An earthworks contractor needs a battery-electric tracked bulldozer for its own quarry and site work. Diesel fumes and noise now limit its hours, and some benches are too dangerous for a driver. The machine must work from a cab, by radio or on its own. It pushes and grades with a front blade that lifts, angles and tilts, and loosens hard ground behind. It works in mud, dust, rain and loose stone.

It must take the 203.2 mm pitch chain and 914 mm shoes that the contractor stocks, and charge from its 350 kW CCS2 posts. It must be possible to stop it from the cab, from the ground behind it and by radio.

The contractor's heavy fabrication shop will build it. Tooling must pay for itself within one year's machines, and the shop has only one long-bed machine for large work.

| Need | Target or limit |
|---|---|
| Volume | 12 a year |
| Operating mass | 32 t |
| Peak traction power | 552 kW at 800 V |
| Lasting pull at the tracks | at least 250 kN |
| Travel speed | at least 9 km/h |
| Ground pressure | at most 60 kPa |
| Clearance under the hull, on hard ground | at least 350 mm |
| Overall height | at most 4.0 m |
| Blade angle and tilt, each way | at least 18° and 6° |
| Cut width at full angle | at least 3.8 m |
| Edge travel, blade square | 1.0 m above ground, 0.4 m below |
| Load lifted on the blade's edge | 4 t |
| Loosening behind | 0.3 m deep over 1.8 m |
| Load lifted at the loosening tool | 2 t |
| Work between charges | 3 h at 110 kW average |
| Roll-over protection | ISO 3471 |
| Works cost | about €700,000 |

# The design

## What 32 t and 250 kN ask for

The weight is 32 t × 9.81 = 314 kN. On two 914 mm shoes at 60 kPa it needs 2.86 m of ground contact. I set the idlers 3.36 m apart, which gives 51 kPa.

My worst cases are full pull on the blade's edge, the whole machine on one track, and a roll-over. ISO 3471 sets the side load for the last: 70 kN × (32/10)^1.2 = 283 kN.

## Layout choices

| Question | Taken | Rejected, and why |
|---|---|---|
| Sprocket | High, on the hull, axis at 1,495 mm | Low at the rear: the rocking track frame would move there by 1.16 m × tan 2.7° = 55 mm against a hull-mounted drive |
| Battery | Two stacks of three packs, low in the hull | One stack of six: three more layers add 780 mm and put the beacon at 4.38 m |
| Blade arms | Between hull and tracks | Outside the tracks: at 20° the blade's end swings back 2,286 × sin 20° = 782 mm, so the blade would have to stand further forward to clear the arm |
| Ripper | Three shanks, 1.0 m apart | One shank: several passes for a 1.8 m strip |
| Final reduction | Bought 25:1 reducer and our own last stage | One bought reducer: its output would have to stand 87 kN m instead of 26 |

## From motor to chain

Each track has a 276 kW motor, so two give 552 kW. One motor holds 700 N m. The last planetary stage adds 62/18, so the total is 86:1. With 4% lost, the sprocket gets 700 × 86.1 × 0.96 = 58 kN m. At its 409 mm pitch radius that is 142 kN a track.

The motor can peak at 1,100 N m, but I limit it to 1,050, which loads the reducer with 26.3 kN m, against its rated 27. At 390°/s the motor turns at 5,600 rpm, below its 6,000 limit.

Peak chain pull is 87/0.409 = 213 kN. It acts midway between two taper roller bearings, so each takes about 107 kN. The 508 × 25 mm housing tube carries 213 × 0.70 m = 149 kN m at the hull, or 34 MPa.

At peak the planets load their cage with 90 + 26 = 116 kN m. If the bolts slip, half of it puts 107 kN on each of four 20 mm cage dowels at 136 mm radius, or 340 MPa of shear. All of it puts 77 kN on each of twelve 16 mm spindle dowels at 126 mm, or 380 MPa. Unhardened ISO 2338 pins could shear at that, so the drive has hardened ones to ISO 8734.

Five bolted segments form the toothed rim. They come off outward without opening the oil-filled drive.

## Keeping both tracks on the ground

Each track frame rocks on a 150 mm shaft, and an equalizer bar joins the frames in front. The bar swings 3.6°, which moves its ends 59 mm and rocks a frame about 2.7°.

With the whole weight on one pivot, the shaft bends at its collar by 314 × 0.205 = 64 kN m, or 194 MPa. It is therefore quenched and tempered 42CrMo4; fatigue at the collar's R2.5 corner is still to be worked out. The shafts are shrunk into one tube through the hull, so bending passes across the machine and not into the hull sides.

The front idler gives way by 100 mm to a stone. Its spring pushes with 304 kN as fitted and 442 kN at the stop.

## A blade that turns three ways

The cut needs 3.8/cos 20° = 4.04 m of blade. Three 1,224 mm edges and two 450 mm end bits make 4,572 mm. At 20° the shorter side still reaches 1,851 mm from the middle, past the shoes at 1,697 mm.

A C-frame lifts, a frame on two kingpins angles, and the blade tilts on a pin in that frame. A full push of 283 kN at the edge puts 283 × 855/520 = 465 kN on the lower kingpin.

The two lift cylinders pull 577 kN at 250 bar. Their shortest lever, at full height, is 0.473 m, which gives 273 kN m. Four tonnes at 3.22 m use 126 kN m. The rest carries the blade and its frames, estimated at 5.9 t, if their centre of mass lies within 2.5 m of the pivot.

The ripper hangs on a parallelogram, so its shanks keep their angle at every depth. Its least lifting moment is 106 kN m. Two tonnes on 0.96 m links need 19 kN m, and the ripper's own estimated 2.2 t needs 21.

## Driver, roof and packs

Three hours at 110 kW need 330 kWh. Six packs hold 414 kWh, or 373 at 90% use; five would give only 311.

The seat and feet are sunk 310 mm into the pedestal, which lowers the roof by as much. A hoop of 120 × 120 × 12.5 mm section stands behind the doors. Between its gussets 625 mm of post is free, so each post bends by 141.5 × 0.625/2 = 44 kN m, about 290 MPa in S355. Four M30 bolts hold the cab. The side load puts 283 × 1.51/(2 × 0.75) = 285 kN on each of the two in tension, or 510 MPa.

## What twelve a year allows

Patterns and dies would not pay back, so the structure is welded. The chains, rollers, idlers, cylinders and reducers are catalogue parts. Thirteen joints share one 70 mm pin.

| Pieces | Material | Process | What it asks of the shape |
|---|---|---|---|
| Hull, frames, arms, hubs | S355 | cut plate and section, welded, then bored | flat profiles; holes 3 mm over the tube they take |
| Blade face, edges, shanks | 450 HB wear steel | cut or sawn; face rolled | one radius, straight bevels |
| Pins, spindles, pivot shafts | 42CrMo4 | turned; pins hardened and ground, spindles ground at their seats | round; a neck with R5 corners beside the spindle's spline |
| Sprocket segments | 42CrMo4 | flame-cut, teeth hardened | open profile |
| Sun and planets | 16MnCr5 | hobbed, case-hardened | run-out beside the sun's teeth |
| Bushes | phosphor bronze | turned | plain rings |
| Deck, pedestal and roof covers | ASA | thermoformed, trimmed | draft and large radii |

## Current, oil and stopping

Charging at 350 kW and 800 V draws 438 A, so I buy a 500 A inlet. Orange 800 V cables stay inside the hull, pedestal and cab. Outside, only hoses and 24 V leads run to the blade and the ripper.

A 70 kW motor drives the pump. Its full 190 L/min at 250 bar would take 79 kW, so the cylinders slow under full load.

Stop buttons in the cab, on the tail deck and behind both outer shanks, and a radio stop, act through a two-channel relay. It cuts the supply to valves, brake release and contactors. With nobody aboard, a bought computer drives by satellite position, cameras and two radars, or someone on the ground drives by radio. The bought transmitter has two sticks and two rockers for tracks, blade and ripper. Its receiver sits in the node under the cab's roof and passes the commands to the control board. The screen in the cab sets who drives, and the board obeys nobody else.

The receiver's two stop channels open at the transmitter's stop button and whenever the signal is lost, so the transmitter stays switched on whoever drives. The cab's reset is out of reach from the ground, so the transmitter has one of its own. Neither reset works until every pressed button is twisted free, and the machine then stands until the sticks have been centred. The computer has no stick to centre, so after a reset it also waits until someone with a clear view of the machine pushes both of the transmitter's sticks apart and lets them go.

## Building it and getting back in

The hull comes first, then equalizer, pump bay and batteries. Blade, final drives, track frames and ripper follow, then chains, guards, deck and cab. Only bores and faces that need it go on the long-bed machine.

The controller and chiller come out through side hatches. A battery pack comes out only after the cab and deck are off; that is the price of carrying it low.

## Check against the brief

| Target | Verdict |
|---|---|
| 12 a year | served by welded plate and simple forming tools; the moulds' payback and the long-bed machine's hours are not worked out yet |
| 32 t | missed: the pieces add up to an estimated 34 t |
| 552 kW, 800 V | met: 2 × 276 kW |
| Pull 250 kN | motors give 283 kN; gear life and motor heat to be calculated, then tested |
| 9 km/h | met: 9.9 km/h |
| 60 kPa | met: 54 kPa even at 34 t |
| Clearance 350 mm | met on hard ground: 410 mm; 345 mm once the grousers have sunk in |
| Height 4.0 m | met: 3.60 m over the beacon |
| Angle 18°, tilt 6° | met: 20° and 7° |
| Cut 3.8 m | met: 4.30 m |
| Edge 1.0 m up, 0.4 m down | met: 1.25 and 0.53 m |
| 4 t on the edge | to be tested at full height |
| Ripping 0.3 m × 1.8 m | reach met: 0.37 m deep, outer shanks 2.0 m apart; a trial must show whether hard ground breaks between them |
| 2 t at the ripper | cylinders suffice; to be tested |
| 3 h | 3.4 h on paper; to be tested |
| ISO 3471 | to be tested, after sums for the lengthwise and vertical loads; at 34 t the side load rises to 304 kN |
| €700,000 | not costed, which must be done before release; served by bought running gear, shared pins and no castings of our own |
| Stocked chain and shoes, CCS2 posts | met: 203.2 mm pitch, 914 mm; 500 A inlet |
| Stop from cab, behind and by radio | all three provided; to be tested |
| Work from cab, by radio, on its own | cab missed until its joysticks get rockers; radio provided, its range to be tested; self-driving to be tested |
| Mud, dust, rain, stone | face seals in running gear and final drives, guards under the hull; to be tested |
| Fumes and noise | no engine; noise to be measured |

One weak spot remains:

- **Corner cuts.** The angle cylinders give 250 kN m at working pressure and yield at 280, about 122 kN at the blade's corner. A harder cut folds the blade back against the relief valves. The buyer has yet to say whether that is enough; more takes larger angle cylinders.

Two changes are not in the model below yet. The first holds up release, and so does the second unless the buyer takes 34 t:

- **Cab controls.** Two two-axis joysticks can't work six motions: two tracks, lift, angle, tilt and ripper. Each needs a rocker, as on the transmitter.
- **Weight.** Will the buyer take 34 t? If not, 2 t of plate must come out and the stresses be worked out again, since leaving out a pack saves only 0.46 t and leaves 311/110 = 2.8 h of work.

design.py (build123d, millimetres) builds the pieces and their assembly, and ends with product, the parts list, where each made piece names the folder of its shop programs. Its other words: bodies: what moves as one, the first standing still; joins: how the copies of a body hold; joints: a tree, each at 0 in the pose drawn; stops: copies that meet at the end of a range; loops: pins that close a linkage; couples: gears, screws, belts and cables; springs: their two ends; cables: drawn only; order: each copy with the way it comes from, and how far; show: about six seconds of the product at work; digs: goes into the ground; yearly: how many are made in a year; spec: the ratings, loads, sizes and flows of such a product; drives: what moves each axis; tools: tool points with their payload; tolerances: datums, sizes and fits that matter, by piece. Part 1 of 7:

FILE: design.py
"""Battery-electric crawler dozer, 32 t, with high sprockets, a six-way blade and a three-shank ripper. x is forward, y left, z up."""
from functools import cache
from math import acos, asin, atan2, cos, degrees, dist, hypot, pi, radians, sin, sqrt, tan

from build123d import *


def grid(xs, ys):
    return [(x, y) for x in xs for y in ys]


def both(v):
    return (-v, v)


SIDES = (-1, 1)  # right, left
PLATE = 25  # frame plates and lugs
PITCHES = {3: 0.5, 5: 0.8, 6: 1, 8: 1.25, 10: 1.5, 12: 1.75, 16: 2, 20: 2.5, 24: 3, 30: 3.5}  # ISO 261, coarse
CLEAR = {3: 3.4, 5: 5.5, 6: 6.6, 8: 9, 10: 11, 12: 13.5, 16: 17.5, 20: 22, 24: 26, 30: 33}  # ISO 273, medium
HEXAGONS = {8: (13, 5.3, 6.8), 10: (16, 6.4, 8.4), 12: (18, 7.5, 10.8), 16: (24, 10, 14.8), 20: (30, 12.5, 18), 24: (36, 15, 21.5), 30: (46, 18.7, 25.6)}  # ISO 4017 and 4032: across flats, head, nut
PLAY, PRESS, SLIP = 0.1, 0.06, 0.2  # on the diameter: running fit, press fit, and a loose fit
FIT_UP = 3  # a cut hole is this much larger than the tube or section, as measured on delivery, that is laid against its side and welded in
BUSH_PRESS = 0.09  # a bush's bore closes by as much as it goes in
SHIM = 2  # ground to fit at assembly
FACING = 0.5  # ground off a plate's face after welding
NIPPLE, GREASE_WAY, GREASE_CROSS = (16, 1.5, 10), (14.5, 190), 6  # thread, pitch, tapped depth; the first drill and its reach; the cross holes

# Pinned joints: all forks share one gap, pin and bush
FORK_GAP, EYE_W, EYE_PLATE, EYE_R = 130, 128, 120, 85
PIN_D, BUSH_D, PIN_HEAD, PIN_CAP_T, END_PLAY = 70, 85, (90, 12), 12, SHIM + 0.3
GRIP = FORK_GAP + 2 * PLATE
LUG = (FORK_GAP + PLATE) / 2  # from the middle of a fork to the middle of its lugs
PIN_FLAT, PIN_STOP = 2, (20, 60, 12)  # the flat on a pin's head stands this far out from its shank, and lies against a welded stop

# Hull
HULL_Y, HULL_REAR, HULL_FRONT, BELLY_Z, FLOOR_Z, FLOOR_T = 500, -1500, 1820, 410, 435, 20
HULL_IN, FLOOR_TOP = HULL_Y - PLATE, FLOOR_Z + FLOOR_T
DECK_Z, DECK_T, DECK_X, DECK_HALF, DECK_END = 1600, PLATE, (-380, 1150), 590, HULL_Y + 10
DECK_TOP, DECK_RAIL, DECK_RAIL_X, SILL = DECK_Z + DECK_T, (50, 40), (DECK_X[0], 860), (120, 50)  # bars: width, height
TAIL_Z, TAIL_T, TAIL_X = 1860, 5, (-1500, -720)
BROW_Z, NOSE_Z, NOSE_GUARD_T = 1470, 1502, 8  # top of the front wall, and of the sides there
NOSE_BOLTS, NOSE_PADS = grid((90, 340, 590), both(HULL_Y - PLATE / 2)), grid((560,), both(400))  # from the guard's upper edge
FIREWALL_X, FIREWALL_T = -512, 12
TAIL_BEAM = (1225, 180)  # above and ahead of the ripper's upper pins: z, depth
HATCH, HATCH_T, SADDLE_NIPPLE = (60, 380, 1335, 1480), 6, (742, 590)  # controller and chiller come out sideways
HATCH_BOLTS = grid((HATCH[0] - 25, HATCH[1] + 25), (HATCH[2] + 15, HATCH[3] - 15))
SPROCKET, SPIGOT_D, DRIVE_BOLT_R, DRIVE_BOLTS = (-955, 1495), 500, 315, 24
DOUBLER_T, DOUBLER_X, DOUBLER_Z = 40, -470, 750  # ties the final drive to the tail wall, the firewall and the cross tube
PIVOT, PIVOT_D, SLEEVE_D, SLEEVE_END, SHAFT_END = (-650, 930), 150, 220, 1035, 1405
CROSS_TUBE, PIVOT_SEAT, PIVOT_COLLAR, DIMPLE = (254, 50), (160, 330), (200, 20), 8  # outside and wall; diameters and lengths
TUBE_END = SLEEVE_END - PIVOT_COLLAR[1]
SET_SCREW_Y = TUBE_END - PIVOT_SEAT[1] / 2
LIFT_AT, TRUNNION_D, TRUNNION_BUSH, TRUNNION_BOLT_R = (450, 900), 120, (140, 88), 82
ARM_Y = 655  # C-frame arms and their cylinders
POST_AT, POST_D, POST_WALL, POST_LENGTH, POST_TO_PIN = (640, 1470), 168, 20, 255, (290, 30)
LIFT_ANCHOR = (POST_AT[0] + POST_TO_PIN[0], POST_AT[1] + POST_TO_PIN[1])
EQUALIZER, END_Y, END_R, STOP_Z = (620, 590), 940, 90, 468
END_BEARING, END_GAP, END_LUG_T = (80, 130, 112), 170, 30  # bore, outside, ball; it slides on its pin as the frame rocks
END_GRIP = END_GAP + 2 * END_LUG_T
GUARD_X, GUARD_T = (-1080, 0, 1200), 12
GUARD_BOLTS = [(x, y) for x in (-300, 0, 300) for y in (-370, 370)]
DECK_BOLTS = grid((-300, -40, 30, 100, 550, 620, 690, 820), both(HULL_Y + DECK_RAIL[0] / 2))
TAIL_BOLTS = [(x, s * (HULL_Y - PLATE / 2)) for x in (-1420, -1200, -770) for s in SIDES]
FASCIA_BOLTS, NOSE_LAMPS = grid(both(340), (1425,)), grid(both(445), (1420,))
NOSE_CAMERA_Z, RADAR_LEAD = 1492, (790, 810, 1598)
FRONT_HUB_Z, TAIL_HUB_Z, HUB_PLUGS, STOP_GLANDS = 940, 780, range(-60, 61, 24), grid(both(55), (1130,))
GRILLE = [(y, z) for y in (-215, 215) for z in range(1330, 1800, 60)]

# Steps, seen from above on the left
UPPER_STEP, LOWER_STEP, TREAD_T, HANGER_T = 1622, 1392, 6, 10
HANGER_Y = HULL_Y + POST_LENGTH
UPPER_TREAD = [(490, 690), (985, 690), (1118, 1030, 40), (1118, 1585, 25), (795, 1585, 25)]
LOWER_TREAD = [(1040, HANGER_Y), (1580, HANGER_Y), (1590, 1580, 25), (1265, 1580, 25)]
STEP_RIBS = [(830, UPPER_STEP), (1305, LOWER_STEP), (1545, LOWER_STEP)]
STEP_BAR, STEP_BAR_X = 40, (990, 1560)  # ties the lower step back to the lift post
POD_AT = (975, 1470)
POD_SCREWS = [(POD_AT[0] + x, POD_AT[1]) for x in (-60, 60)]

# Chains and shoes: the eight-inch undercarriage standard
TRACK_Y, LINKS, PITCH, LAST_SHOE = 1240, 48, 203.2, 4
PIN_TO_RAIL, PIN_TO_SHOE, RAIL_Y, TRACK_BUSH = 64, 58, (50, 100), 70
SHOE_W, SHOE_L, SHOE_T, GROUSER = 914, 200, 15, 80
SHOE_BOLTS = [(x, y) for x in (-36, 36) for y in (-75, 75)]
TEETH, TOOTH_W, TOOTH_TIP, SPROCKET_IN, SPROCKET_BOLT_R, SPROCKET_BOLTS, SEGMENTS = 25, 80, 424, 255, 290, 20, 5
PITCH_R = PITCH / 2 / sin(radians(360 / TEETH))
RAIL_Z = GROUSER + PIN_TO_SHOE + PIN_TO_RAIL

# Track frames; their y is measured from the middle of the chain
IDLER_D, IDLER_W, IDLER_WALL, IDLER_RIB, IDLER_DISC_T, IDLER_HUB, IDLER_PIN = 610, 200, 30, (650, 90), 20, (180, 200), 80
IDLER_AXLE, IDLER_COLLAR, IDLER_FLAT = 110, 130, 48
WRAP_R = hypot(IDLER_D / 2 + PIN_TO_RAIL, PITCH / 2)
IDLER_Z = RAIL_Z - PIN_TO_RAIL + WRAP_R
REAR_IDLER = (-1810, IDLER_Z)
RECOIL, TAKE_UP = 100, 60  # the idler gives way to a stone, and is pumped forward as the chain wears
ROLLER_D, ROLLER_FLANGE, ROLLER_W, ROLLER_SHAFT, ROLLER_SEAL = 210, 240, 244, 70, 104
ROLLER_X, CARRIER_X = [-1290 + 385 * k for k in range(7)], -30
CAP_T, CAP_Y, CAP_RISE, CAP_BOLT = 60, 158, 60, 76
ROLLER_Z = RAIL_Z + ROLLER_D / 2
RAIL_BAR, FRAME_X = (75, 50), (-1930, 1720)
FRAME_Y, FRAME_Z = 200, ROLLER_Z + CAP_RISE + RAIL_BAR[1]
FRAME_IN = FRAME_Y - PLATE
FRAME_LINE, FRAME_SHEET = [(-1440, 785), (-620, 1067), (-200, 1122), (150, 1122), (1150, 785)], 15  # middle of the top plate
FRAME_FLOOR_Z, SPRING_WALL_X, SPRING_WALL_T = 445, -260, 40
SPRING_Z, SPRING_D, SPRING_WIRE, SPRING_LENGTH, SPRING_FREE = 615, 300, 70, 1250, 1470
SPRING_ROD, SPRING_NUT = 140, (64, 190)  # the nut holds the spring's preload off the chain: thread, outside
YOKE_BACK, CROSSHEAD_T, CHEEK_T, YOKE_GUIDE_W = 410, 70, 45, 20
GUIDE_X, GUIDE_T, GUIDE_BOLTS = (-1230, -550, 180, 865), 20, grid(both(60), (300,))
ARM_BOLTS = [(-830 - 236 * k, 968 - 91 * k) for k in range(5)] + [(-1505, 600), (-1000, 760)]
PANEL_Y, PANEL_T, BACKING_T = 1705, 4, 8
PANEL = [(-1590, 428, 14), (67, 425, 40), (255, 487, 40), (1465, 487, 20), (1535, 425, 20), (1605, 425, 25), (1600, 695, 30), (265, 1245, 130)]
PANEL_BOLTS = [(-735, 622), (15, 622), (760, 640)]

# Final drives; z runs outward from the middle of the chain
HOUSING_D, HOUSING_WALL, HOUSING_FOOT, HOUSING_HEAD, HOUSING_END = 508, 25, (700, 40 - FACING), (520, 60 - FACING), -195
HULL_FACE = HULL_Y + DOUBLER_T - TRACK_Y
REDUCER_D, REDUCER_END, REDUCER_FLANGE, REDUCER_RATIO, MOTOR_BOLT_R, MOTOR_BOLTS = 340, -290, 30, 25, 226, 12
MOTOR_D, MOTOR_LENGTH, MOTOR_FLANGE, ROTOR = 400, 380, 20, (270, 290)
MOTOR_SPIGOT = (300, 8)
JACKET = (114, 282)  # the coolant ports: below the axis, and from the hull's middle
BEARING = (180, 280, 64, 48)  # 32036 X: bore, outside, width, outer ring
BEARING_SPAN, SHOULDER_D, SPINDLE_FLANGE, SPINDLE_BORE, SPINDLE_BOLT_R, SPINDLE_BOLTS = 100, 210, (298, 55), 108, 126, 12
CONE_SEAT, CUP_SEAT = BEARING[0] + 0.03, BEARING[1] - PRESS  # m5 and P7
HUB_D, HUB_BACK, HUB_FLANGE, HUB_PILOT, SPACER_WALL, DOWEL = 370, -125, (640, 55), 10 - FACING, 16, (16, 60)
REBATE = (4, HUB_PILOT + 1)  # in the sprocket's segments: wide, deep
FACE_SEAL, TORIC, SEAL_SEAT = (220, 239.5, 32), 12.7, (256, 14.5, 3)  # bore, outside, width; section; the seats' mouth, depth and gap, with 10 degree ramps
SEAL_SPLIT, SEAL_COLLAR, LABYRINTH = HUB_BACK + 4, (280, 18), 2  # where the lapped faces meet; the collar's seat on the spindle's flange
MODULE, SUN, PLANET, RING, PLANETS = 6, 18, 22, 62, 4
BACKLASH = 0.3
ORBIT = MODULE * (SUN + PLANET) / 2
CARRIER_SPLINE, SUN_SPLINE, RELIEF_R = (2.5, 69), (2, 49), 5  # module, teeth; the corners of the necks beside them
SUN_D, SUN_SEAL = 91, (105, 130, 12)  # DIN 3760: shaft, outside, width
CARRIER_D, CARRIER_T, RETAINER, RETAINER_T, RETAINER_SCREWS = 344, 80, (160, 25), 20, 68
CAGE_D, CAGE_T, WEB_H, WEB_IN, WEB_CLEAR, PIN_RING_T, THRUST_T = 352, 35, 140, 108, 75, 25, 2  # the planets run between two plates, tied by four webs
WEB_BOLTS, WEB_DOWEL_R, WEB_DOWEL = (158, 10.5), 136, (20, 50)  # radius and degrees off the web's middle
CARRIER_FACE = BEARING_SPAN + CARRIER_T
CAGE_Z = (CARRIER_FACE + CAGE_T, CARRIER_FACE + CAGE_T + WEB_H)
GEAR_Z = (CAGE_Z[0] + THRUST_T, CAGE_Z[1] - THRUST_T)
PLANET_PIN, PIN_END, NEEDLE_D, NEEDLE_W = 72, 60, 90, 45  # RNA 6913, three to a planet
NEEDLE_SEAT = NEEDLE_D - 0.05
RING_D, RING_END, RING_BOLT_R, RING_BOLTS, COVER_BOLTS, HUB_COVER_T = 450, 393, 209, 20, 10, 20

# C-frame
KING = (2720, 0, 640)  # where the angle and tilt axes cross
BLADE_ANGLE, BLADE_TILT = 15, -2.5
LIFT_RANGE, ANGLE_RANGE, TILT_RANGE = (-12, 20.5), 20, 7
CROSS_BEAM, CROSS_BEAM_AT, KING_POST = (300, 400, 20), (2350, 540), (200, 300, 16)
LIFT_EYE, ANGLE_BASE_X = (2330, 1140), 1220
TRUNNION_FLANGE = (204, 15)
FORK_Z = (-200, 320)  # the two kingpins, from the tilt axis
STRIP_T = 15
ARM_TOP, ARM_BOTTOM = [(570, 985), (1050, 755), (2200, 680)], [(570, 800), (790, 775), (1760, 460), (2200, 400)]
LIFT_CYLINDER, ANGLE_CYLINDER, TILT_CYLINDER = (140, 70, 920, 1075, 380), (110, 63, 780, 1165, 480), (125, 70, 520, 715, 190)  # bore, rod, barrel, ram, stroke

# Angling frame and blade, from KING
SWING_X, SWING_T, WING_R, WING_PIN = 140, 80, 900, (60, 680)
TILT_BASE, TILT_POST = (-480, 700), (770, 730)  # y, z
TILT_X = SWING_X + FORK_GAP / 2
BLADE_W, FACE_R, FACE_AT, FACE_T, EDGE_ANGLE, SEAT_LENGTH = 4572, 900, (1355, 340), 20, 55, 300
CROWN_Z, CORNER_Z, SHOULDER_Y, TOP_T = 1045, 790, 1040, 6
HORN_X, HORN_Y = 230, (300, 730)  # the top cover reaches back over the tilt cylinder
BACK_X, BACK_T, BACK_LOW, BACK_HALF, SHELF_T, RIB_T = 375, 15, -262, BLADE_W / 2 - PLATE, 10, 20
CHANNEL_X, CHANNEL_T, CHANNEL_HALF, CHANNEL_LENGTH = SWING_X + SWING_T + 1, 12, 200, 3800
BLADE_RIBS, GUSSETS = (-990, -330, 330, 990), (-1530, -918, -306, 306, 918, 1530)
EDGE_W, EDGE_TIP, EDGE_LENGTH, BIT_LENGTH, EDGE_PITCH, EDGE_ROW, EDGE_BEVEL = 330, 438, 1224, 450, 153, 215, 30
PLOUGH_HEAD, PLOUGH_NECK = 38, (20, 21)  # the square neck, and its hole in the edges
CLAW_Y, CLAW_HALF, CLAW_T = (830, 1050), 150, 40
HOOK_R, HOOK_Z, HOOK_LIP, POST_RIBS = 478, (425, 570), 80, (-45, 45)  # the top hook reaches over the swing plate's arc
CLAW_BOLTS = [(y, z) for y in (945, 1010) for z in (-90, 90)]

# Ripper
RIPPER_HULL, RIPPER_BEAM, RIPPER_RISE = (-1650, 500), (-2580, 730), 470  # the lower pins, and the upper ones above them
RIPPER_RANGE = (-38.5, 14)
RIPPER_LINK_Y = 400
RIPPER_CYLINDER_Y = RIPPER_LINK_Y - 2 * LUG
RIPPER_LUGS = [RIPPER_LINK_Y + k * LUG for k in (-3, -1, 1)]
RIPPER_CYLINDER = (110, 63, 690, 690, 400)
TOOL_BAR, TOOL_BAR_AT, TOOL_BAR_HALF = (250, 250, 20), (-2790, 880), 1090
SHANK_Y, SHANK_T, POCKET = (-1000, 0, 1000), 75, 80
SHANK_X, SHANK_PIN = (-291, -61), (-176, -420)  # in the cap's frame
POCKET_X, POCKET_BOLTS = (SHANK_X[0] - 20, SHANK_X[1] + 20), (-620, -495, -370)
CAP_AT, CAP_LEAN, CAP_HEIGHT, CAP_SLOPE, CAP_SHEET = (-2767, 1391), 19, 430, 38.5, 3
CAP_OVAL = (170, 28, 105, 630)  # half width, slope of the flanks, end radius, side radius
CAP_FLANGE_T, CAP_SEAT_T, CAP_LID_T, LID_PLUGS = 10, 8, 6, (85, 3, 150)  # screws blank the holes for a sensor's bracket: radius, number, start
CAP_BOLTS = [(x, y) for x in (-130, 200) for y in (-112, 112)]
STATION, STATION_AT, STATION_SCREWS, STATION_LEAD = (60, 76, 100), (-370, -500), both(32), (-370, -380)  # a stop button behind each outer shank, in the cap's frame

# Deck covers, thermoformed: rows of x, top, half width at the top, half width at the rim, corner radius
COVER_T, COVER_TOP, COVER_SEAM = 4, 1648, 350
NOSE_RIM, RAMP_RIM, COVER_EDGE = 1400, 1570, 670
NOSE_X, RAMP_X, OVERRUN = 1850, -690, 32  # the rows run on past the trimmed ends
NOSE_FLAT, RAMP_FLAT = 1000, 100  # the covers are level between these
NOSE_ROWS = [(NOSE_FLAT, COVER_TOP, 620, 850, 110), (1140, 1644, 570, 680, 110), (1280, 1633, 532, 572, 100), (1420, 1616, 520, 552, 90), (1560, 1594, 518, 545, 80), (1700, 1567, 518, 542, 70), (NOSE_X + OVERRUN, 1524, 518, 537, 60)]
RAMP_ROWS = [(RAMP_X - OVERRUN, 1902, 680, 720, 35), (-530, 1828, 680, 718, 35), (-375, 1765, 675, 716, 35), (-215, 1706, 660, 710, 35), (-60, 1664, 635, 700, 35), (RAMP_FLAT, COVER_TOP, 620, 692, 35)]
COVER_SCREWS = [(x, s * y) for x, y in ((450, 550), (950, 440), (150, 555), (290, 555)) for s in SIDES]

# Pedestal: two half ellipses that flare out under the cab
SHROUD_FRONT, SHROUD_REAR, SHROUD_HALF, SHROUD_R = 780, 890, 490, 45
NOSE_GAP, RAMP_GAP = (SHROUD_FRONT - 20, SHROUD_HALF - 20), (SHROUD_REAR + 57, SHROUD_HALF + 12)  # half axes of the covers' openings
CAB_Z, ROOF_Z = 1980, 3235  # underside of the floor, top of the roof plate
SHROUD_LINE = [(0, COVER_TOP + 7), (50, 1880), (260, CAB_Z - COVER_T / 2), (320, CAB_Z - COVER_T / 2)]  # outward, height
SHROUD_SCREWS, SHROUD_SEAM = (15, 50, 75, 105, 130, 165), (340, 4)  # degrees round each half; the front half is in three panels: y, gap
TUB_X, TUB_HALF, TUB_NOSE, TUB_T = (-50, 900), 297.5, (1060, 160), 15  # the seat and the driver's feet are sunk into the pedestal; middle of the walls
FOOT_Z, FOOT_T = 1655, 30
FOOT_TOP = FOOT_Z + FOOT_T
CAB_MOUNTS, MOUNT_D, MOUNT_SPIGOT, SNUBBER_T, ACCESS_D = grid((30, 620), both(375)), 120, 60, 45, 80
HOOP_X, HOOP, HOOP_WALL, HOOP_Y = 315, 120, 12.5, 795  # roll-over hoop for ISO 3471, behind the doors
KNEE_T, KNEE_IN, KNEE_OUT, CORNER_T, MOUNT_RIB_X = 20, 420, 715, 12, 700

# Cab: its plan is four arcs, each a centre and a radius on the glass
FRONT_ARC, SIDE_ARC, REAR_ARC = ((360, 0), 1140), ((390, -1060), 1940), ((280, 0), 1200)
WALL_IN, WALL_T, GLASS_T, CAB_FLOOR_T, ROOF_T = 18, 5, 6, 15, 10
WALL_OUT, DOOR_OUT = WALL_IN - WALL_T, WALL_IN - 2 * WALL_T - 2  # the outer faces, inside the arcs
FASCIA_Z, SILL_Z, EAVES_Z, EAVES, ROOF_DRAFT, ROOF_R = 3145, 2070, 3209, 15, 6, (28, 24.8)
DOOR_X = (365, 1255)
CHEEK = [(-665, CAB_Z), (345, CAB_Z), (345, 2255, 20), (-285, 2735, 150), (-285, EAVES_Z - 2), (-665, EAVES_Z - 2), (-665, 2440, 100), (-490, 2230, 120), (-475, 2040, 25), (-665, 2025)]
CHEEK_SLOT = [(-420, EAVES_Z - 25), (-420, 2790), (322, 2222), (322, 2226), (-380, 2763), (-380, EAVES_Z - 25)]  # it runs on as a seam below the window
CHEEK_VENTS = [(-280 - 28 * k, 2055) for k in range(4)]
PILLAR, PILLAR_WALL = 80, 6
PILLARS = [(1245, 590, -28), (-745, 430, 36)]  # x, y, turn
FIN = [(-900, 0), (-320, 0), (-690, 275), (-885, 275)]  # x, height
FIN_HALF, FIN_T, FIN_BASE_T = 130, 4, 10
FIN_SCREWS = [(x, y) for x in (-800, -500) for y in (-90, 90)]
BEACON_X, NODE_X = -815, -330
NODE_SCREWS = [(NODE_X + 60, y) for y in both(50)]
LAMPS = [(1305, 470, 20), (1255, 560, 35), (-540, 545, 115)]  # x and y of the screw, and the way the lamp looks
CAMERA_X, CAMERA_Z = 560, 3178  # over the doors; a third is over the windscreen
ANTENNAS, ROOF_SCREWS = [(-120, -230), (-120, 230)], grid((1170,), both(470))
HINGE_Z, LATCH_AT, GRAB_AT, GRAB = (2340, 2950), (1150, 2060), (1215, 2590), (20, 230, 55)  # bar, between its feet, stand-off
WIPER_Z, DOOR_WIPER_X = 2025, 850
SEAT_X, DISPLAY_X = 250, 1130
CONSOLE_Y, CONSOLE_Z, STICK_X, BUTTON_X = 325, (360, 490), 260, 90  # from the seat's base
CAB_DUCT = (-160, 0)

# Battery bays: two stacks of three packs, their plugs toward the saddle
PACK, PACK_Z, PACK_PLUG = (940, 880, 250), (540, 800, 1060), (40, 80, 120)
PACK_WATER = both(28)  # in and out, from the plug
BAYS = ((-30, 0), (1235, 180))  # x, turn
RACK_T, RACK_TOP, TRAY_T = 20, 1330, 8
RACK_Y, TRAY_Z = (PACK[1] + RACK_T) / 2, RACK_TOP + TRAY_T
RACK_FEET, PACK_BOLTS = (-360, 0, 360), grid(both(400), (55, 195))
RACK_BOLTS = [(x + u, s * RACK_Y) for x, _ in BAYS for u in RACK_FEET for s in SIDES]

# Sealed units on the trays: x, y, length, width, height
INVERTERS = [(-150, s * 190, 300, 240, 110) for s in SIDES]
PUMP_INVERTER, CHILLER, CONTROLLER = (250, 0, 240, 130, 90), (220, -340, 240, 140, 120), (220, 340, 220, 150, 70)
DISTRIBUTOR, CONVERTER, STANDBY, COMPUTER = (1080, 0, 280, 820, 130), (1520, -290, 260, 180, 80), (1520, 0, 260, 170, 170), (1520, 290, 260, 180, 80)
UNITS = [*INVERTERS, PUMP_INVERTER, CHILLER, CONTROLLER, DISTRIBUTOR, CONVERTER, STANDBY, COMPUTER]
UNIT_FLANGE, PLUG_LENGTH, LOW_PLUG, HIGH_PLUG = 8, 30, 45, 92
BOARD, BOARD_Z, BOARD_HOLES, CASE_WALL = (190, 120), 16, grid((-88, 0, 88), (-53, 53)), 4
BOARD_COLUMNS, TERMINAL_X, TERMINAL_Y = (-66, -44, -22, 22, 44, 66), 88, 53
CASE_SCREWS = grid(both(CONTROLLER[2] / 2 - 7), both(CONTROLLER[3] / 2 - 7))

# Rear bay and hydraulics
PUMP_AT, PUMP_MOTOR = (-1170, 630), (300, -440, -60)  # x and z; diameter, and its ends in y
PUMP_BOLTS = grid((PUMP_AT[0] - 170, PUMP_AT[0] + 170), (-410, -270))
TANK_X, TANK_HALF, TANK_Z, TANK_T, TANK_TOP_T = (-900, -540), 400, (470, 781), 4, 8
TANK_LID = TANK_Z[1] + TANK_TOP_T
TANK_BOLTS = grid((-840, -600), both(TANK_HALF + 45))
SUCTION, SUCTION_PIPE, STRAINER = (150, PUMP_AT[1], 50), 60, (-720, 525, 80, 220)  # y, z, bore; outside; x, z, diameter, length
TANK_SOCKETS, SOCKET, BAFFLE_Y, BAFFLE_TOP = [(340, 540), (270, 540)], (48, 32, 20), 225, 680  # return and case drain; outside, bore, stand-out
BREATHER_AT, CASE_DRAIN = (-850, -300), 170
FILTER_AT, FILTER, FILTER_PORTS, UNIT_HOLE = (-1245, 370), (100, 150, 260), both(30), 80.5
RADIATOR_Z, RADIATOR, RADIATOR_FANS = 1540, (860, 560, 90), (380, 70, 225)
RADIATOR_BOLTS = grid(both(450), (RADIATOR_Z - 220, RADIATOR_Z + 220))
VALVE_DEEP, VALVE_HIGH, VALVE_PORT_PITCH, VALVE_PORT = 80, 160, 40, 12
TAIL_VALVE, BLADE_VALVE = (1000, 150, 4), (1150, 230, 10)  # z, half width, ports through the wall
TAIL_STOP, RELAY_AT, RELAY = (-1290, -420), (-790, -190), (110, 200, 70)
INLET_AT, ISOLATOR_AT, FLANGE_SCREWS = (400, 1160), (-400, 1160), grid((0,), both(62))  # in the tail wall: y, z
RELAY_PLUGS, WALL_CAN, INLET_EARTH, CAB_EARTH = range(-75, 76, 30), 90, (400, 1050), (210, -380)


# ---------------------------------------------------------------- features and places
UP, DOWN, AHEAD, BACK = (0, 0, 1), (0, 0, -1), (1, 0, 0), (-1, 0, 0)
ON = (Align.CENTER, Align.CENTER, Align.MIN)


def out(s):
    return (0, s, 0)


def at(point, way=UP, x=None):
    """A place whose z points along way."""
    return Plane(point, x_dir=x or (AHEAD if abs(Vector(way).normalized().X) < 0.01 else out(1)), z_dir=way).location


def side_view(y):
    """For a plate drawn in x and z."""
    return at((0, y, 0), out(-1))


def end_view(x, s=1):
    """For a plate drawn in y and z; s = -1 turns it over for the right side."""
    return at((x, 0, 0), (s, 0, 0), out(s))


def top_view(z, s=1):
    """For a plate drawn in x and y; s = -1 turns it over for the right side."""
    return at((0, 0, z), (0, 0, s))


def xyz(xz, y=0):
    return (xz[0], y, xz[1])


def polar(r, angle, centre=(0, 0)):
    return (centre[0] + r * cos(radians(angle)), centre[1] + r * sin(radians(angle)))


def heading(a, b):
    return degrees(atan2(b[1] - a[1], b[0] - a[0]))


def circle_of(r, count, start=0.0):
    return [polar(r, start + 360 * k / count) for k in range(count)]


def mirrored(half):
    """A whole outline from the corners of its half at positive x."""
    return [*half, *((-c[0], *c[1:]) for c in reversed(half) if c[0])]


def outline(*corners):
    """A polygon; a third number at a corner is its radius."""
    with BuildSketch(mode=Mode.PRIVATE) as s:
        flat = [c[:2] for c in corners]
        left = sum(a[0] * b[1] - a[1] * b[0] for a, b in zip(flat, flat[1:] + flat[:1])) > 0
        Polygon(*(flat if left else flat[::-1]), align=None)
        for c in corners:
            if len(c) > 2:
                fillet(s.vertices().sort_by_distance((*c[:2], 0))[0], c[2])
    return s.sketch


def panel(x0, x1, y0, y1, r=0):
    return outline(*((*c, r) if r else c for c in ((x0, y0), (x1, y0), (x1, y1), (x0, y1))))


def lobe(a, ra, b, rb):
    """Two circles and the tangents between them."""
    way, spread = heading(a, b), degrees(acos((ra - rb) / dist(a, b)))
    with BuildSketch(mode=Mode.PRIVATE) as s:
        with BuildLine():
            ThreePointArc(polar(rb, way - spread, b), polar(rb, way, b), polar(rb, way + spread, b))
            Line(polar(rb, way + spread, b), polar(ra, way + spread, a))
            ThreePointArc(polar(ra, way + spread, a), polar(-ra, way, a), polar(ra, way - spread, a))
            Line(polar(ra, way - spread, a), polar(rb, way - spread, b))
        make_face()
    return s.sketch


def strip(points, t, r):
    """The section of a bent sheet: points on its middle line, r the inside radius."""
    ways = [heading(a, b) for a, b in zip(points, points[1:])]
    turns = [0, *((b - a + 180) % 360 - 180 for a, b in zip(ways, ways[1:])), 0]
    skins = [[(*polar(s * t / 2 / cos(radians(turn / 2)), way + turn / 2 + 90, p), *([r if s * turn > 0 else r + t] if turn else []))
              for p, way, turn in zip(points, [ways[0], *ways], turns)] for s in SIDES]
    return outline(*skins[0], *skins[1][::-1])


def holes(d, *points):
    with Locations(*points):
        Circle(d / 2, mode=Mode.SUBTRACT)


def cut_out(sketch):
    add(sketch, mode=Mode.SUBTRACT)


def slots(length, width, *points, angle=0):
    with Locations(*points):
        SlotOverall(length, width, rotation=angle, mode=Mode.SUBTRACT)


def rod(d, length, *places, mode=Mode.ADD):
    """Cylinders that rise from each place."""
    with Locations(*places):
        Cylinder(d / 2, length, align=ON, mode=mode)


def bore(d, depth, *places):
    """Holes that go down from each place."""
    rod(d, depth, *(place * Pos(0, 0, -depth) for place in places), mode=Mode.SUBTRACT)


def block(x0, x1, y0, y1, z0, z1, r=0, mode=Mode.ADD):
    extrude(Pos(0, 0, z0) * panel(x0, x1, y0, y1, r), z1 - z0, mode=mode)


def turned(*corners, mode=Mode.ADD):
    """Revolves corners (radius, z) about z."""
    revolve(Plane.XZ * outline(*corners), Axis.Z, mode=mode)


def blind(d, depth, *places):
    """Holes that end in the drill's point."""
    with BuildPart(mode=Mode.PRIVATE) as tool:
        turned((0, 0), (d / 2, 0), (d / 2, -depth), (0, -depth - d / 2 * tan(radians(31))))
    with Locations(*places):
        add(tool.part, mode=Mode.SUBTRACT)


def tapped(m, depth, *places):
    """Blind threads, drilled three pitches deeper."""
    core, floor = (m - PITCHES[m]) / 2, depth + 3 * PITCHES[m]
    with BuildPart(mode=Mode.PRIVATE) as tool:
        turned((0, 0), (m / 2, 0), (m / 2, -depth), (core, -depth), (core, -floor), (0, -floor - core * tan(radians(31))))
    with Locations(*places):
        add(tool.part, mode=Mode.SUBTRACT)


def sunk(m, depth, *places):
    """Clearance holes, countersunk for ISO 10642."""
    with Locations(*places):
        CounterSinkHole(CLEAR[m] / 2, 1.12 * m, depth, counter_sink_angle=90)


def grease_way(place, *depths):
    """The thread for a nipple, drilled on to a cross hole at each depth"""
    bore(NIPPLE[0], NIPPLE[2], place)
    blind(GREASE_WAY[0], min(depths[-1] + 8, GREASE_WAY[1]), place)
    blind(GREASE_CROSS + 2, depths[-1] + 8, place)
    rod(GREASE_CROSS, 100, *(place * at((0, 0, -depth), out(1)) for depth in depths), mode=Mode.SUBTRACT)


def box_section(w, h, wall):
    """Hot-finished hollow section, EN 10210."""
    with BuildSketch(mode=Mode.PRIVATE) as s:
        RectangleRounded(w, h, 2 * wall)
        RectangleRounded(w - 2 * wall, h - 2 * wall, wall, mode=Mode.SUBTRACT)
    return s.sketch


def section_hole(w, h, wall):
    """Takes such a section, whose corners may be as tight as 1.5 walls; it lies against two sides."""
    return panel(-w / 2, w / 2 + FIT_UP, -h / 2, h / 2 + FIT_UP, 1.5 * wall)


def tube_hole(d, centre=(0, 0)):
    """Takes a tube or boss, which lies on its lower side."""
    holes(d + FIT_UP, (centre[0], centre[1] + FIT_UP / 2))


def section_cap(w, h, wall):
    with BuildPart() as p:
        block(wall - w / 2, w / 2 - wall - FIT_UP, wall - h / 2, h / 2 - wall - FIT_UP, -5, 5, 1.25 * wall)
    return p.part


def skin(face_line, length, t, keep, less=()):
    """Rolled sheet: face_line is drawn out along z, trimmed to the solid keep, and given its thickness square to the face."""
    surface = Shell([Face.extrude(e.moved(Pos(0, 0, -length)), (0, 0, 2 * length)) for e in face_line.edges()])
    faces = [f for g in surface.faces() for f in (g.intersect(keep.cut(*less) if less else keep) or ShapeList()).faces()]
    return Solid.thicken(Shell(faces) if len(faces) > 1 else faces[0], -t)


# ---------------------------------------------------------------- standard parts and pinned joints
@cache
def make_bolt(m, length):  # ISO 4017
    flats, head, _ = HEXAGONS[m]
    with BuildPart() as p:
        with BuildSketch():
            RegularPolygon(flats / 2, 6, major_radius=False)
        extrude(amount=head)
        rod(m, length, (0, 0, -length))
    return p.part


@cache
def make_nut(m):  # ISO 4032
    with BuildPart() as p:
        with BuildSketch():
            RegularPolygon(HEXAGONS[m][0] / 2, 6, major_radius=False)
            holes(m, (0, 0))
        extrude(amount=HEXAGONS[m][2])
    return p.part


@cache
def make_screw(m, length, head="cap"):  # ISO 4762, 7380 and 10642
    top = {"cap": [(m / 2, 0), (0.75 * m + (m < 8) * 0.5, 0), (0.75 * m + (m < 8) * 0.5, m), (0, m)],
           "button": [(m / 2, 0), (0.875 * m, 0), (0.8 * m, 0.22 * m), (0.35 * m, 0.55 * m), (0, 0.55 * m)],
           "sunk": [(m / 2, -0.62 * m), (1.12 * m, 0), (0, 0)]}[head]
    with BuildPart() as p:
        turned((0, -length), (m / 2, -length), *top)
        with BuildSketch(Plane.XY.offset(top[-1][1])):
            RegularPolygon(0.3 * m, 6, major_radius=False)
        extrude(amount=-0.4 * m, mode=Mode.SUBTRACT)
    return p.part


@cache
def make_nipple():  # DIN 71412 A
    with BuildPart() as p:
        with BuildSketch():
            RegularPolygon(8.5, 6, major_radius=False)
        extrude(amount=3)
        turned((0, -7), (NIPPLE[0] / 2, -7), (NIPPLE[0] / 2, 3), (2.6, 3), (2.6, 6), (3.25, 7), (3.25, 11, 2), (0, 11))
    return p.part


PIN_TOP = Pos(0, 0, PIN_HEAD[1])
LINK_WAYS, RIPPER_WAYS = [PIN_HEAD[1] + GRIP / 2], [PIN_HEAD[1] + GRIP / 2 + k * 2 * LUG for k in range(2)]


@cache
def make_pin(d, grip, *ways):
    """A headed pin; its cap seats on the pin's end, and a shim sets its end play. One that works in a bush is greased, and has a flat against turning."""
    r, end = (d - PLAY) / 2, -grip - END_PLAY
    head = d / 2 + (PIN_HEAD[0] - PIN_D) / 2
    with BuildPart() as p:
        turned((0, end), (r - 2, end), (r, end + 2), (r, 0), (head, 0), (head, PIN_HEAD[1] - 2), (head - 2, PIN_HEAD[1]), (0, PIN_HEAD[1]))
        tapped(20, 35, at((0, 0, end), DOWN))
        if ways:
            grease_way(PIN_TOP, *ways)
            block(-head, -d / 2 - PIN_FLAT, *both(head), 0, PIN_HEAD[1], mode=Mode.SUBTRACT)
    return p.part


@cache
def make_pin_stop():
    """The flat that it holds lies on x = 0."""
    with BuildPart() as p:
        block(-PIN_STOP[0] - 0.5, -0.5, *both(PIN_STOP[1] / 2), 0, PIN_STOP[2])
    return p.part


def head_room(d):
    """A hole round a pin's head, whose straight side is the stop."""
    with BuildSketch(mode=Mode.PRIVATE) as s:
        Circle(d / 2 + 14)
        cut_out(panel(-d, -d / 2 - PIN_FLAT - 0.5, -d, d))
    return s.sketch


def make_link_pin():
    return make_pin(PIN_D, GRIP, *LINK_WAYS)


@cache
def make_pin_cap():
    with BuildPart() as p:
        with BuildSketch():
            Circle(50)
            holes(CLEAR[20], (0, 0))
        extrude(amount=PIN_CAP_T)
    return p.part


@cache
def make_pin_shim(d):
    return ring_of(100, d + 0.5, SHIM)


def make_link_shim():
    return make_pin_shim(PIN_D)


def make_idler_shim():
    return make_pin_shim(IDLER_PIN)


@cache
def make_bush(d, outer, length):
    r, big = (d + BUSH_PRESS) / 2, (outer + BUSH_PRESS) / 2
    with BuildPart() as p:
        turned((r + 1, 0), (big - 1, 0), (big, 1), (big, length - 1), (big - 1, length), (r + 1, length), (r, length - 1), (r, 1))
    return p.part


def make_link_bush():
    return make_bush(PIN_D, BUSH_D, EYE_W)


@cache
def make_barrel(piston, shaft, length, _, stroke):
    """Oil cylinder along x, its pin along z; a stop tube ends the stroke. The valve is on the +y side."""
    tube = piston + 24
    with BuildPart() as p:
        rod(2 * EYE_R - 30, EYE_W, (0, 0, -EYE_W / 2))
        block(0, 130, -45, 45, -45, 45)
        rod(tube, length - 120, at((120, 0, 0), AHEAD))
        rod(tube + 4, 60, at((length - 70, 0, 0), AHEAD))
        block(140, 230, 0, tube / 2 + 22, -35, 35, 6)  # load-holding valve with both ports
        rod(14, 100, (185, tube / 2 + 10, -50))  # the stroke sensor's plug, on either side
        rod(20, length - 310, at((230, tube / 2 + 8, 0), AHEAD))  # pipe to the rod side
        for x in (0.4 * length + 110, 0.75 * length):  # its two clamps
            rod(tube + 6, 24, at((x, 0, 0), AHEAD))
            block(x, x + 24, 0, tube / 2 + 19, -18, 18, 4)
        block(length - 110, length - 72, 0, tube / 2 + 19, -20, 20, 6)
        rod(piston, stroke + 70, at((150, 0, 0), AHEAD), mode=Mode.SUBTRACT)
        bore(shaft + PLAY, length - 200, at((length, 0, 0), AHEAD))
        bore(PIN_D, EYE_W, Pos(0, 0, EYE_W / 2))
    return p.part


@cache
def make_ram(piston, shaft, _, length, __):
    """Piston and rod, from the eye along -x."""
    with BuildPart() as p:
        rod(2 * EYE_R - 30, EYE_W, (0, 0, -EYE_W / 2))
        rod(shaft, length, at((0, 0, 0), BACK))
        rod(piston - PLAY, 70, at((-length, 0, 0), AHEAD))
        bore(PIN_D, EYE_W, Pos(0, 0, EYE_W / 2))
    return p.part


# ---------------------------------------------------------------- hull
def shifted(points, by):
    return [(x + by[0], y + by[1]) for x, y in points]


NOSE_SLOPE = heading((DECK_X[1], DECK_Z), (HULL_FRONT, NOSE_Z))
NOSE_TOP = Pos(DECK_X[1], 0, DECK_Z) * Rot(0, -NOSE_SLOPE, 0)  # on the sides' sloping edges
DRIVE_CIRCLE = circle_of(DRIVE_BOLT_R, DRIVE_BOLTS, 7.5)
SHOULDER_LINE = [(DECK_X[0] - 10, DECK_Z), (TAIL_X[1], TAIL_Z)]


@cache
def make_hull_side():
    with BuildPart() as p:
        with BuildSketch():
            add(outline((HULL_REAR, BELLY_Z, 40), (1715, BELLY_Z, 80), (HULL_FRONT, 545, 80), (HULL_FRONT, NOSE_Z), (DECK_X[1], DECK_Z), *SHOULDER_LINE, (HULL_REAR, TAIL_Z)))
            holes(SPIGOT_D + 20, SPROCKET)
            tube_hole(CROSS_TUBE[0], PIVOT)
            tube_hole(SLEEVE_D, LIFT_AT)
            holes(30, POST_AT)  # the radar's lead
            cut_out(panel(*HATCH, 15))
            holes(12, *HATCH_BOLTS)
            holes(NIPPLE[0], SADDLE_NIPPLE)
            holes(60, LIFT_ANCHOR)  # to reach the pin's bolt
            cut_out(panel(EQUALIZER[0] - FORK_GAP / 2, EQUALIZER[0] + FORK_GAP / 2, STOP_Z, 720, 3))
        extrude(amount=PLATE / 2, both=True)
        tapped(12, 24, *(at((x, TAIL_Z, 0), out(1)) for x, y in TAIL_BOLTS if y > 0))
        tapped(12, 24, *(side_view(0).inverse() * NOSE_TOP * Pos(x, 0, 0) for x, y in NOSE_BOLTS if y > 0))
    return p.part


@cache
def make_doubler():
    """The reducer's flange is the final drive's pilot in its bore."""
    (x0, z0), (x1, z1) = SHOULDER_LINE
    with BuildPart() as p:
        with BuildSketch():
            add(outline((HULL_REAR, DOUBLER_Z), (DOUBLER_X, DOUBLER_Z, 80), (DOUBLER_X, z0 + (z1 - z0) * (DOUBLER_X - x0) / (x1 - x0)), (x1, z1), (HULL_REAR, TAIL_Z)))
            holes(SPIGOT_D + PLAY, SPROCKET)
            holes(24, *shifted(DRIVE_CIRCLE, SPROCKET))
            tube_hole(CROSS_TUBE[0], PIVOT)
        extrude(amount=DOUBLER_T / 2, both=True)
    return p.part


@cache
def make_deck_rail():
    with BuildPart() as p:
        block(*DECK_RAIL_X, *both(DECK_RAIL[0] / 2), -DECK_RAIL[1], 0)
        bore(20, DECK_RAIL[1], *(Pos(x, 0, 0) for x, y in DECK_BOLTS if y > 0))
    return p.part


@cache
def make_deck_sill():
    """Under the deck; the cab's bolts go into it."""
    with BuildPart() as p:
        block(*both(SILL[0] / 2), *both(HULL_IN - 5), -SILL[1], 0)
        bore(30, SILL[1], *(Pos(0, y, 0) for _, y in CAB_MOUNTS[:2]))
    return p.part


def make_nose_guard():
    """Shuts the front of the battery bay under the nose cover."""
    with BuildPart() as p:
        with BuildSketch():
            add(panel(2, dist((DECK_X[1], DECK_Z), (HULL_FRONT, NOSE_Z)) - 3, *both(HULL_Y), 5))
            holes(CLEAR[12], *NOSE_BOLTS)
            holes(8, *NOSE_PADS)
        extrude(amount=NOSE_GUARD_T)
    return p.part


@cache
def make_nose_pad():
    with BuildPart() as p:
        turned((0, -8), (4, -8), (4, 0), (20, 0), (20, 18), (8, 32, 6), (0, 32))
    return p.part


def make_hull_floor():
    mid = FLOOR_Z + FLOOR_T / 2
    with BuildPart() as p:
        with BuildSketch(Plane.XZ):
            add(strip([(HULL_REAR, mid), (1660, mid), (HULL_FRONT - FLOOR_T / 2, 620), (HULL_FRONT - FLOOR_T / 2, BROW_Z)], FLOOR_T, 60))
        extrude(amount=HULL_IN, both=True)
        for x in GUARD_X:
            block(x - 240, x + 240, -220, 220, FLOOR_Z, FLOOR_TOP, 60, Mode.SUBTRACT)
            bore(16, FLOOR_T, *(Pos(x + u, y, FLOOR_TOP) for u, y in GUARD_BOLTS))
        bore(CLEAR[12], FLOOR_T, *(Pos(*c, FLOOR_TOP) for c in RACK_BOLTS))
        bore(12, FLOOR_T, *(Pos(*c, FLOOR_TOP) for c in PUMP_BOLTS + TANK_BOLTS))
        bore(12, FLOOR_T, *(at((HULL_FRONT, *c), AHEAD) for c in FASCIA_BOLTS))
        bore(CLEAR[12], FLOOR_T, *(at((HULL_FRONT, y, BLADE_VALVE[0] + z), AHEAD) for y, z in valve_bolts(BLADE_VALVE)))
        bore(20, FLOOR_T, at((HULL_FRONT, 0, FRONT_HUB_Z), AHEAD))
        bore(30, FLOOR_T, *(at((HULL_FRONT, *c), AHEAD) for c in NOSE_LAMPS))
        bore(30, FLOOR_T, Pos(EQUALIZER[0], 0, FLOOR_TOP))  # drains the saddle
        extrude(end_view(HULL_FRONT) * Pos(0, BLADE_VALVE[0]) * valve_window(BLADE_VALVE), -FLOOR_T, mode=Mode.SUBTRACT)
    return p.part


def make_tail_wall():
    with BuildPart() as p:
        with BuildSketch():
            add(panel(-HULL_IN, HULL_IN, FLOOR_TOP, TAIL_Z))
            slots(380, 34, *GRILLE)
            cut_out(Pos(0, TAIL_VALVE[0]) * valve_window(TAIL_VALVE))
            holes(12, *RADIATOR_BOLTS)
            holes(CLEAR[12], *shifted(valve_bolts(TAIL_VALVE), (0, TAIL_VALVE[0])))
            holes(20, (0, TAIL_HUB_Z), *STOP_GLANDS)
            holes(UNIT_HOLE, INLET_AT, ISOLATOR_AT)
            holes(8, INLET_EARTH, *shifted(FLANGE_SCREWS, INLET_AT), *shifted(FLANGE_SCREWS, ISOLATOR_AT))
        extrude(amount=PLATE / 2, both=True)
    return p.part


def make_tail_beam():
    with BuildPart() as p:
        block(HULL_REAR + PLATE, HULL_REAR + PLATE + TAIL_BEAM[1], *both(HULL_IN), 0, PLATE)
    return p.part


@cache
def make_service_cover():
    with BuildPart() as p:
        with BuildSketch():
            add(panel(HATCH[0] - 45, HATCH[1] + 45, HATCH[2] - 20, HATCH[3] + 20, 15))
            holes(CLEAR[12], *HATCH_BOLTS)
        extrude(amount=HATCH_T / 2, both=True)
    return p.part


@cache
def make_saddle_wall():
    with BuildPart() as p:
        with BuildSketch():
            add(panel(-HULL_IN, HULL_IN, FLOOR_TOP, DECK_Z))
            holes(PIN_D, (0, EQUALIZER[1]))
            cut_out(panel(-440, 440, 1345, 1550, 40))
        extrude(amount=PLATE / 2, both=True)
    return p.part


def make_firewall():
    with BuildPart() as p:
        with BuildSketch():
            add(panel(-HULL_IN, HULL_IN, FLOOR_TOP, DECK_Z))
            cut_out(panel(-440, 440, 1345, 1550, 40))
        extrude(amount=FIREWALL_T / 2, both=True)
    return p.part


PIVOT_SEATS = [at((0, 0, s * TUBE_END), (0, 0, s)) for s in SIDES]


def make_cross_tube():
    """Runs through the hull in one piece, and carries the track frames' bending across it."""
    with BuildPart() as p:
        add(ring_of(CROSS_TUBE[0], CROSS_TUBE[0] - 2 * CROSS_TUBE[1], 2 * TUBE_END))
        blind(PIVOT_SEAT[0], PIVOT_SEAT[1] + 5, *PIVOT_SEATS)
        bore(20, CROSS_TUBE[0] / 2, *(at((-CROSS_TUBE[0] / 2, 0, z), BACK) for z in both(SET_SCREW_Y)))
    return p.part


PIVOT_END, PIVOT_WAY, SHAFT_CIRCLE = Pos(0, 0, SHAFT_END), (SHAFT_END - SLEEVE_END) / 2, circle_of(45, 3)


@cache
def make_pivot_shaft():
    """Shrunk into the cross tube; z runs from the middle of the hull."""
    r, tight, collar, start = PIVOT_D / 2, (PIVOT_SEAT[0] + BUSH_PRESS) / 2, PIVOT_COLLAR[0] / 2, TUBE_END - PIVOT_SEAT[1]
    with BuildPart() as p:
        turned((0, start), (tight - 2, start), (tight, start + 6), (tight, TUBE_END), (collar, TUBE_END), (collar, SLEEVE_END), (r, SLEEVE_END, 2.5), (r, SHAFT_END - 3), (r - 3, SHAFT_END), (0, SHAFT_END))
        tapped(20, 35, *(Pos(*c, SHAFT_END) for c in SHAFT_CIRCLE))
        grease_way(PIVOT_END, PIVOT_WAY)
        blind(CLEAR[20], DIMPLE + 1, at((-PIVOT_SEAT[0] / 2 - 1, 0, SET_SCREW_Y), BACK))
    return p.part


@cache
def make_lift_boss():
    with BuildPart() as p:
        with BuildSketch():
            Circle(SLEEVE_D / 2)
            holes(TRUNNION_BUSH[0], (0, 0))
        extrude(amount=TRUNNION_BUSH[1])
    return p.part


def make_trunnion_bush():
    return make_bush(TRUNNION_D, *TRUNNION_BUSH)


@cache
def make_post():
    with BuildPart() as p:
        with BuildSketch():
            Circle(POST_D / 2)
            holes(POST_D - 2 * POST_WALL, (0, 0))
        extrude(amount=POST_LENGTH)
        bore(20, POST_D / 2, at((POST_D / 2, 0, ARM_Y - HULL_Y), AHEAD))  # the radar's lead comes out between the lugs
    return p.part


@cache
def make_post_lug():
    with BuildPart() as p:
        with BuildSketch():
            add(lobe((0, 0), 115, POST_TO_PIN, EYE_R))
            tube_hole(POST_D)
            holes(PIN_D, POST_TO_PIN)
        extrude(amount=PLATE / 2, both=True)
    return p.part


def make_equalizer_bar():
    z, tip = EQUALIZER[1], END_Y + END_R
    with BuildPart() as p:
        with BuildSketch():
            add(outline(*mirrored([(tip, z - END_R, END_R - 2), (tip, z + END_R, END_R - 2), (END_Y - 100, z + END_R, 300), (600, z + 55, 300), (130, z + 125, 300)])))
            holes(BUSH_D, (0, z))
            holes(END_BEARING[1] - PRESS, *((y, z) for y in both(END_Y)))
        extrude(amount=EYE_PLATE / 2, both=True)
    return p.part


def end_ball(grow, neck):
    with BuildPart(mode=Mode.PRIVATE) as p:
        Sphere((END_BEARING[2] + grow) / 2)
        rod(neck, EYE_PLATE, (0, 0, -EYE_PLATE / 2))
    return p.part


@cache
def make_end_bearing_outer():
    with BuildPart() as p:
        rod(END_BEARING[1], EYE_PLATE, (0, 0, -EYE_PLATE / 2))
        add(end_ball(2 * PLAY, END_BEARING[0] + 22), mode=Mode.SUBTRACT)
    return p.part


@cache
def make_end_bearing_inner():
    with BuildPart() as p:
        add(end_ball(0, END_BEARING[0] + 12))
        bore(END_BEARING[0], EYE_PLATE, Pos(0, 0, EYE_PLATE / 2))
    return p.part


END_WAYS = [PIN_HEAD[1] + END_GRIP / 2]


def make_end_pin():
    return make_pin(END_BEARING[0], END_GRIP, *END_WAYS)


@cache
def make_end_lug():
    """On the track frame's inner side; x points to the frame."""
    root = TRACK_Y - FRAME_Y - END_Y
    with BuildPart() as p:
        with BuildSketch():
            add(outline((root, -160), (root, 200), (-EYE_R, 70, 80), (-EYE_R, -70, 80)))
            holes(END_BEARING[0], (0, 0))
        extrude(amount=END_LUG_T / 2, both=True)
    return p.part


@cache
def make_belly_guard():
    with BuildPart() as p:
        with BuildSketch():
            add(panel(*both(340), *both(410), 40))
            holes(CLEAR[16], *GUARD_BOLTS)
            holes(30, (0, 0))  # drain
        extrude(amount=-GUARD_T)
    return p.part

def make_deck():
    rail = HULL_Y + DECK_RAIL[0]
    with BuildPart() as p:
        with BuildSketch():
            half = [(DECK_X[0], rail), (-60, rail), (60, DECK_HALF, 60), (900, DECK_HALF, 60), (1060, DECK_END), (DECK_X[1], HULL_Y)]
            add(outline(*half, *((c[0], -c[1], *c[2:]) for c in half[::-1])))
            holes(CLEAR[20], *DECK_BOLTS)
            holes(10, *COVER_SCREWS)
            holes(CLEAR[30], *CAB_MOUNTS)
            holes(140, CAB_DUCT)
        extrude(amount=DECK_T)
    return p.part


def make_tail_deck():
    with BuildPart() as p:
        with BuildSketch():
            add(panel(*TAIL_X, *both(HULL_Y + 10), 20))
            holes(CLEAR[12], *TAIL_BOLTS)
            slots(330, 11, *grid(range(-1240, -860, 30), (-200,)), *grid(range(-1180, -860, 30), (200,)), angle=90)  # air inlet
            holes(22.3, TAIL_STOP)
            holes(UNIT_HOLE, FILTER_AT)
            holes(CLEAR[8], *shifted(FLANGE_SCREWS, FILTER_AT), *shifted(FLANGE_SCREWS, RELAY_AT))
        extrude(amount=TAIL_T)
    return p.part


@cache
def make_gland():  # M20 x 1.5, EN 62444
    with BuildPart() as p:
        with BuildSketch():
            RegularPolygon(12, 6, major_radius=False)
        extrude(amount=6)
        turned((0, -15), (10, -15), (10, 6), (11.5, 6), (11.5, 26, 5), (0, 26))
        bore(7, 41, Pos(0, 0, 26))
    return p.part


@cache
def make_sensor_hub():
    """Joins the leads of the sensors outside to one lead through its stud"""
    with BuildPart() as p:
        block(-78, 78, -22, 22, 0, 28, 8)
        rod(20, 35, (0, 0, -35))
        rod(16, 12, *((x, 0, 28) for x in HUB_PLUGS))
    return p.part


def make_fascia():
    x = HULL_FRONT + 3
    with BuildPart() as p:
        with BuildSketch(Plane.XZ):
            add(strip([(x, 1518), (x, 1368), (1915, 1335), (1930, 1275)], 6, 12))
        extrude(amount=HULL_IN, both=True)
        bore(CLEAR[12], 6, *(at((x + 3, *c), AHEAD) for c in FASCIA_BOLTS))
        bore(16, 6, *(at((x + 3, *c), AHEAD) for c in [(0, NOSE_CAMERA_Z), *NOSE_LAMPS]))
    return p.part


@cache
def make_nose_lamp():
    with BuildPart() as p:
        turned((0, -18), (8, -18), (8, 0), (28, 0), (28, 20), (24, 20), (20, 28, 8), (0, 28))
    return p.part


@cache
def make_step_hanger():
    top, low = UPPER_STEP - TREAD_T, LOWER_STEP - 96
    with BuildPart() as p:
        with BuildSketch():
            add(outline((520, top), (1000, top), (1060, LOWER_STEP + 5, 60), (1580, LOWER_STEP + 5), (1580, low, 30), (940, low, 60), (760, 1355, 60), (520, 1355, 60)))
            cut_out(Pos(LIFT_ANCHOR) * head_room(PIN_D))
            holes(16, RADAR_LEAD[::2])
            tube_hole(POST_D, POST_AT)
        extrude(amount=HANGER_T / 2, both=True)
    return p.part


def grip_slots(x0, x1, y0, y1):
    slots(y1 - y0, 10, *((x, (y0 + y1) / 2) for x in range(x0, x1, 40)), angle=90)


@cache
def make_upper_tread():
    with BuildPart() as p:
        with BuildSketch():
            add(outline(*UPPER_TREAD))
            grip_slots(855, 1100, 1060, 1430)
            grip_slots(615, 1000, 800, 950)
            holes(CLEAR[8], *POD_SCREWS)
        extrude(amount=TREAD_T / 2, both=True)
    return p.part


@cache
def make_lower_tread():
    with BuildPart() as p:
        with BuildSketch():
            add(outline(*LOWER_TREAD))
            grip_slots(1325, 1560, 1180, 1540)
            grip_slots(1165, 1560, 820, 1140)
        extrude(amount=TREAD_T / 2, both=True)
    return p.part


@cache
def make_step_rib():
    with BuildPart() as p:
        with BuildSketch():
            add(outline((HANGER_Y, 0), (1560, 0), (1560, -25, 10), (HANGER_Y, -90)))
            holes(16, (RADAR_LEAD[1], RADAR_LEAD[2] - UPPER_STEP + TREAD_T))
        extrude(amount=HANGER_T / 2, both=True)
    return p.part


@cache
def make_step_post():
    """Its foot is mitred, to clear the grousers."""
    half, top = STEP_BAR / 2, UPPER_STEP - TREAD_T
    with BuildPart() as p:
        extrude(Plane.XZ * outline((-half, LOWER_STEP + STEP_BAR), (half, LOWER_STEP), (half, top), (-half, top)), half, both=True)
    return p.part


@cache
def make_step_rail():
    with BuildPart() as p:
        block(STEP_BAR_X[0] + STEP_BAR, STEP_BAR_X[1], *both(STEP_BAR / 2), 0, STEP_BAR)
    return p.part


@cache
def make_side_radar():
    with BuildPart() as p:
        block(-125, 125, -95, 95, -140, 0, 20)
        for s in SIDES:
            extrude(at((0, s * 95, -75), out(s)) * panel(-70, 70, -40, 40, 12), -6, mode=Mode.SUBTRACT)
        bore(8, 16, *(Pos(x - POD_AT[0], 0, 0) for x, _ in POD_SCREWS))
    return p.part


# ---------------------------------------------------------------- undercarriage
def chain_pins(front_x):
    """Pin after pin round sprocket, rear idler and front idler, from the top of the sprocket on."""
    wheels = [(SPROCKET, PITCH_R), (REAR_IDLER, WRAP_R), ((front_x, IDLER_Z), WRAP_R)]
    leave = [(heading(a, b) - degrees(acos((ra - rb) / dist(a, b))) - 90) % 360 + 90 for (a, ra), (b, rb) in zip(wheels, wheels[1:] + wheels[:1])]
    arcs = list(zip(wheels * 2, [90, *leave, leave[0] + 360], [*leave, leave[0] + 360, leave[1] + 360]))
    path = [polar(r, a + (b - a) * k / 200, c) for (c, r), a, b in arcs for k in range(201)]
    pins, k = [path[0]], 0
    while len(pins) <= LINKS:
        while dist(path[k + 1], pins[-1]) < PITCH:
            k += 1
        way = Vector(path[k + 1]) - Vector(path[k])
        lead = Vector(pins[-1]) - Vector(path[k])
        t = (way.dot(lead) + sqrt(way.dot(lead) ** 2 - way.length ** 2 * (lead.length ** 2 - PITCH ** 2))) / way.length ** 2
        pins.append((path[k][0] + t * way.X, path[k][1] + t * way.Y))
    return pins


FRONT_IDLER_X = 1560  # the adjuster then takes up the slack
for _ in range(8):
    FRONT_IDLER_X += (SPROCKET[0] - chain_pins(FRONT_IDLER_X)[-1][0]) / 2
FRONT_IDLER = (FRONT_IDLER_X, IDLER_Z)
PINS = chain_pins(FRONT_IDLER_X)[:LINKS]
LINK_PLACES = [Pos((a[0] + b[0]) / 2, (a[1] + b[1]) / 2) * Rot(0, 0, heading(b, a)) for a, b in zip(PINS, PINS[1:] + PINS[:1])]  # x along the link, y toward its shoe
TOP_RUN = [pin for pin in PINS if SPROCKET[0] + PITCH_R < pin[0] < FRONT_IDLER_X and pin[1] > IDLER_Z]
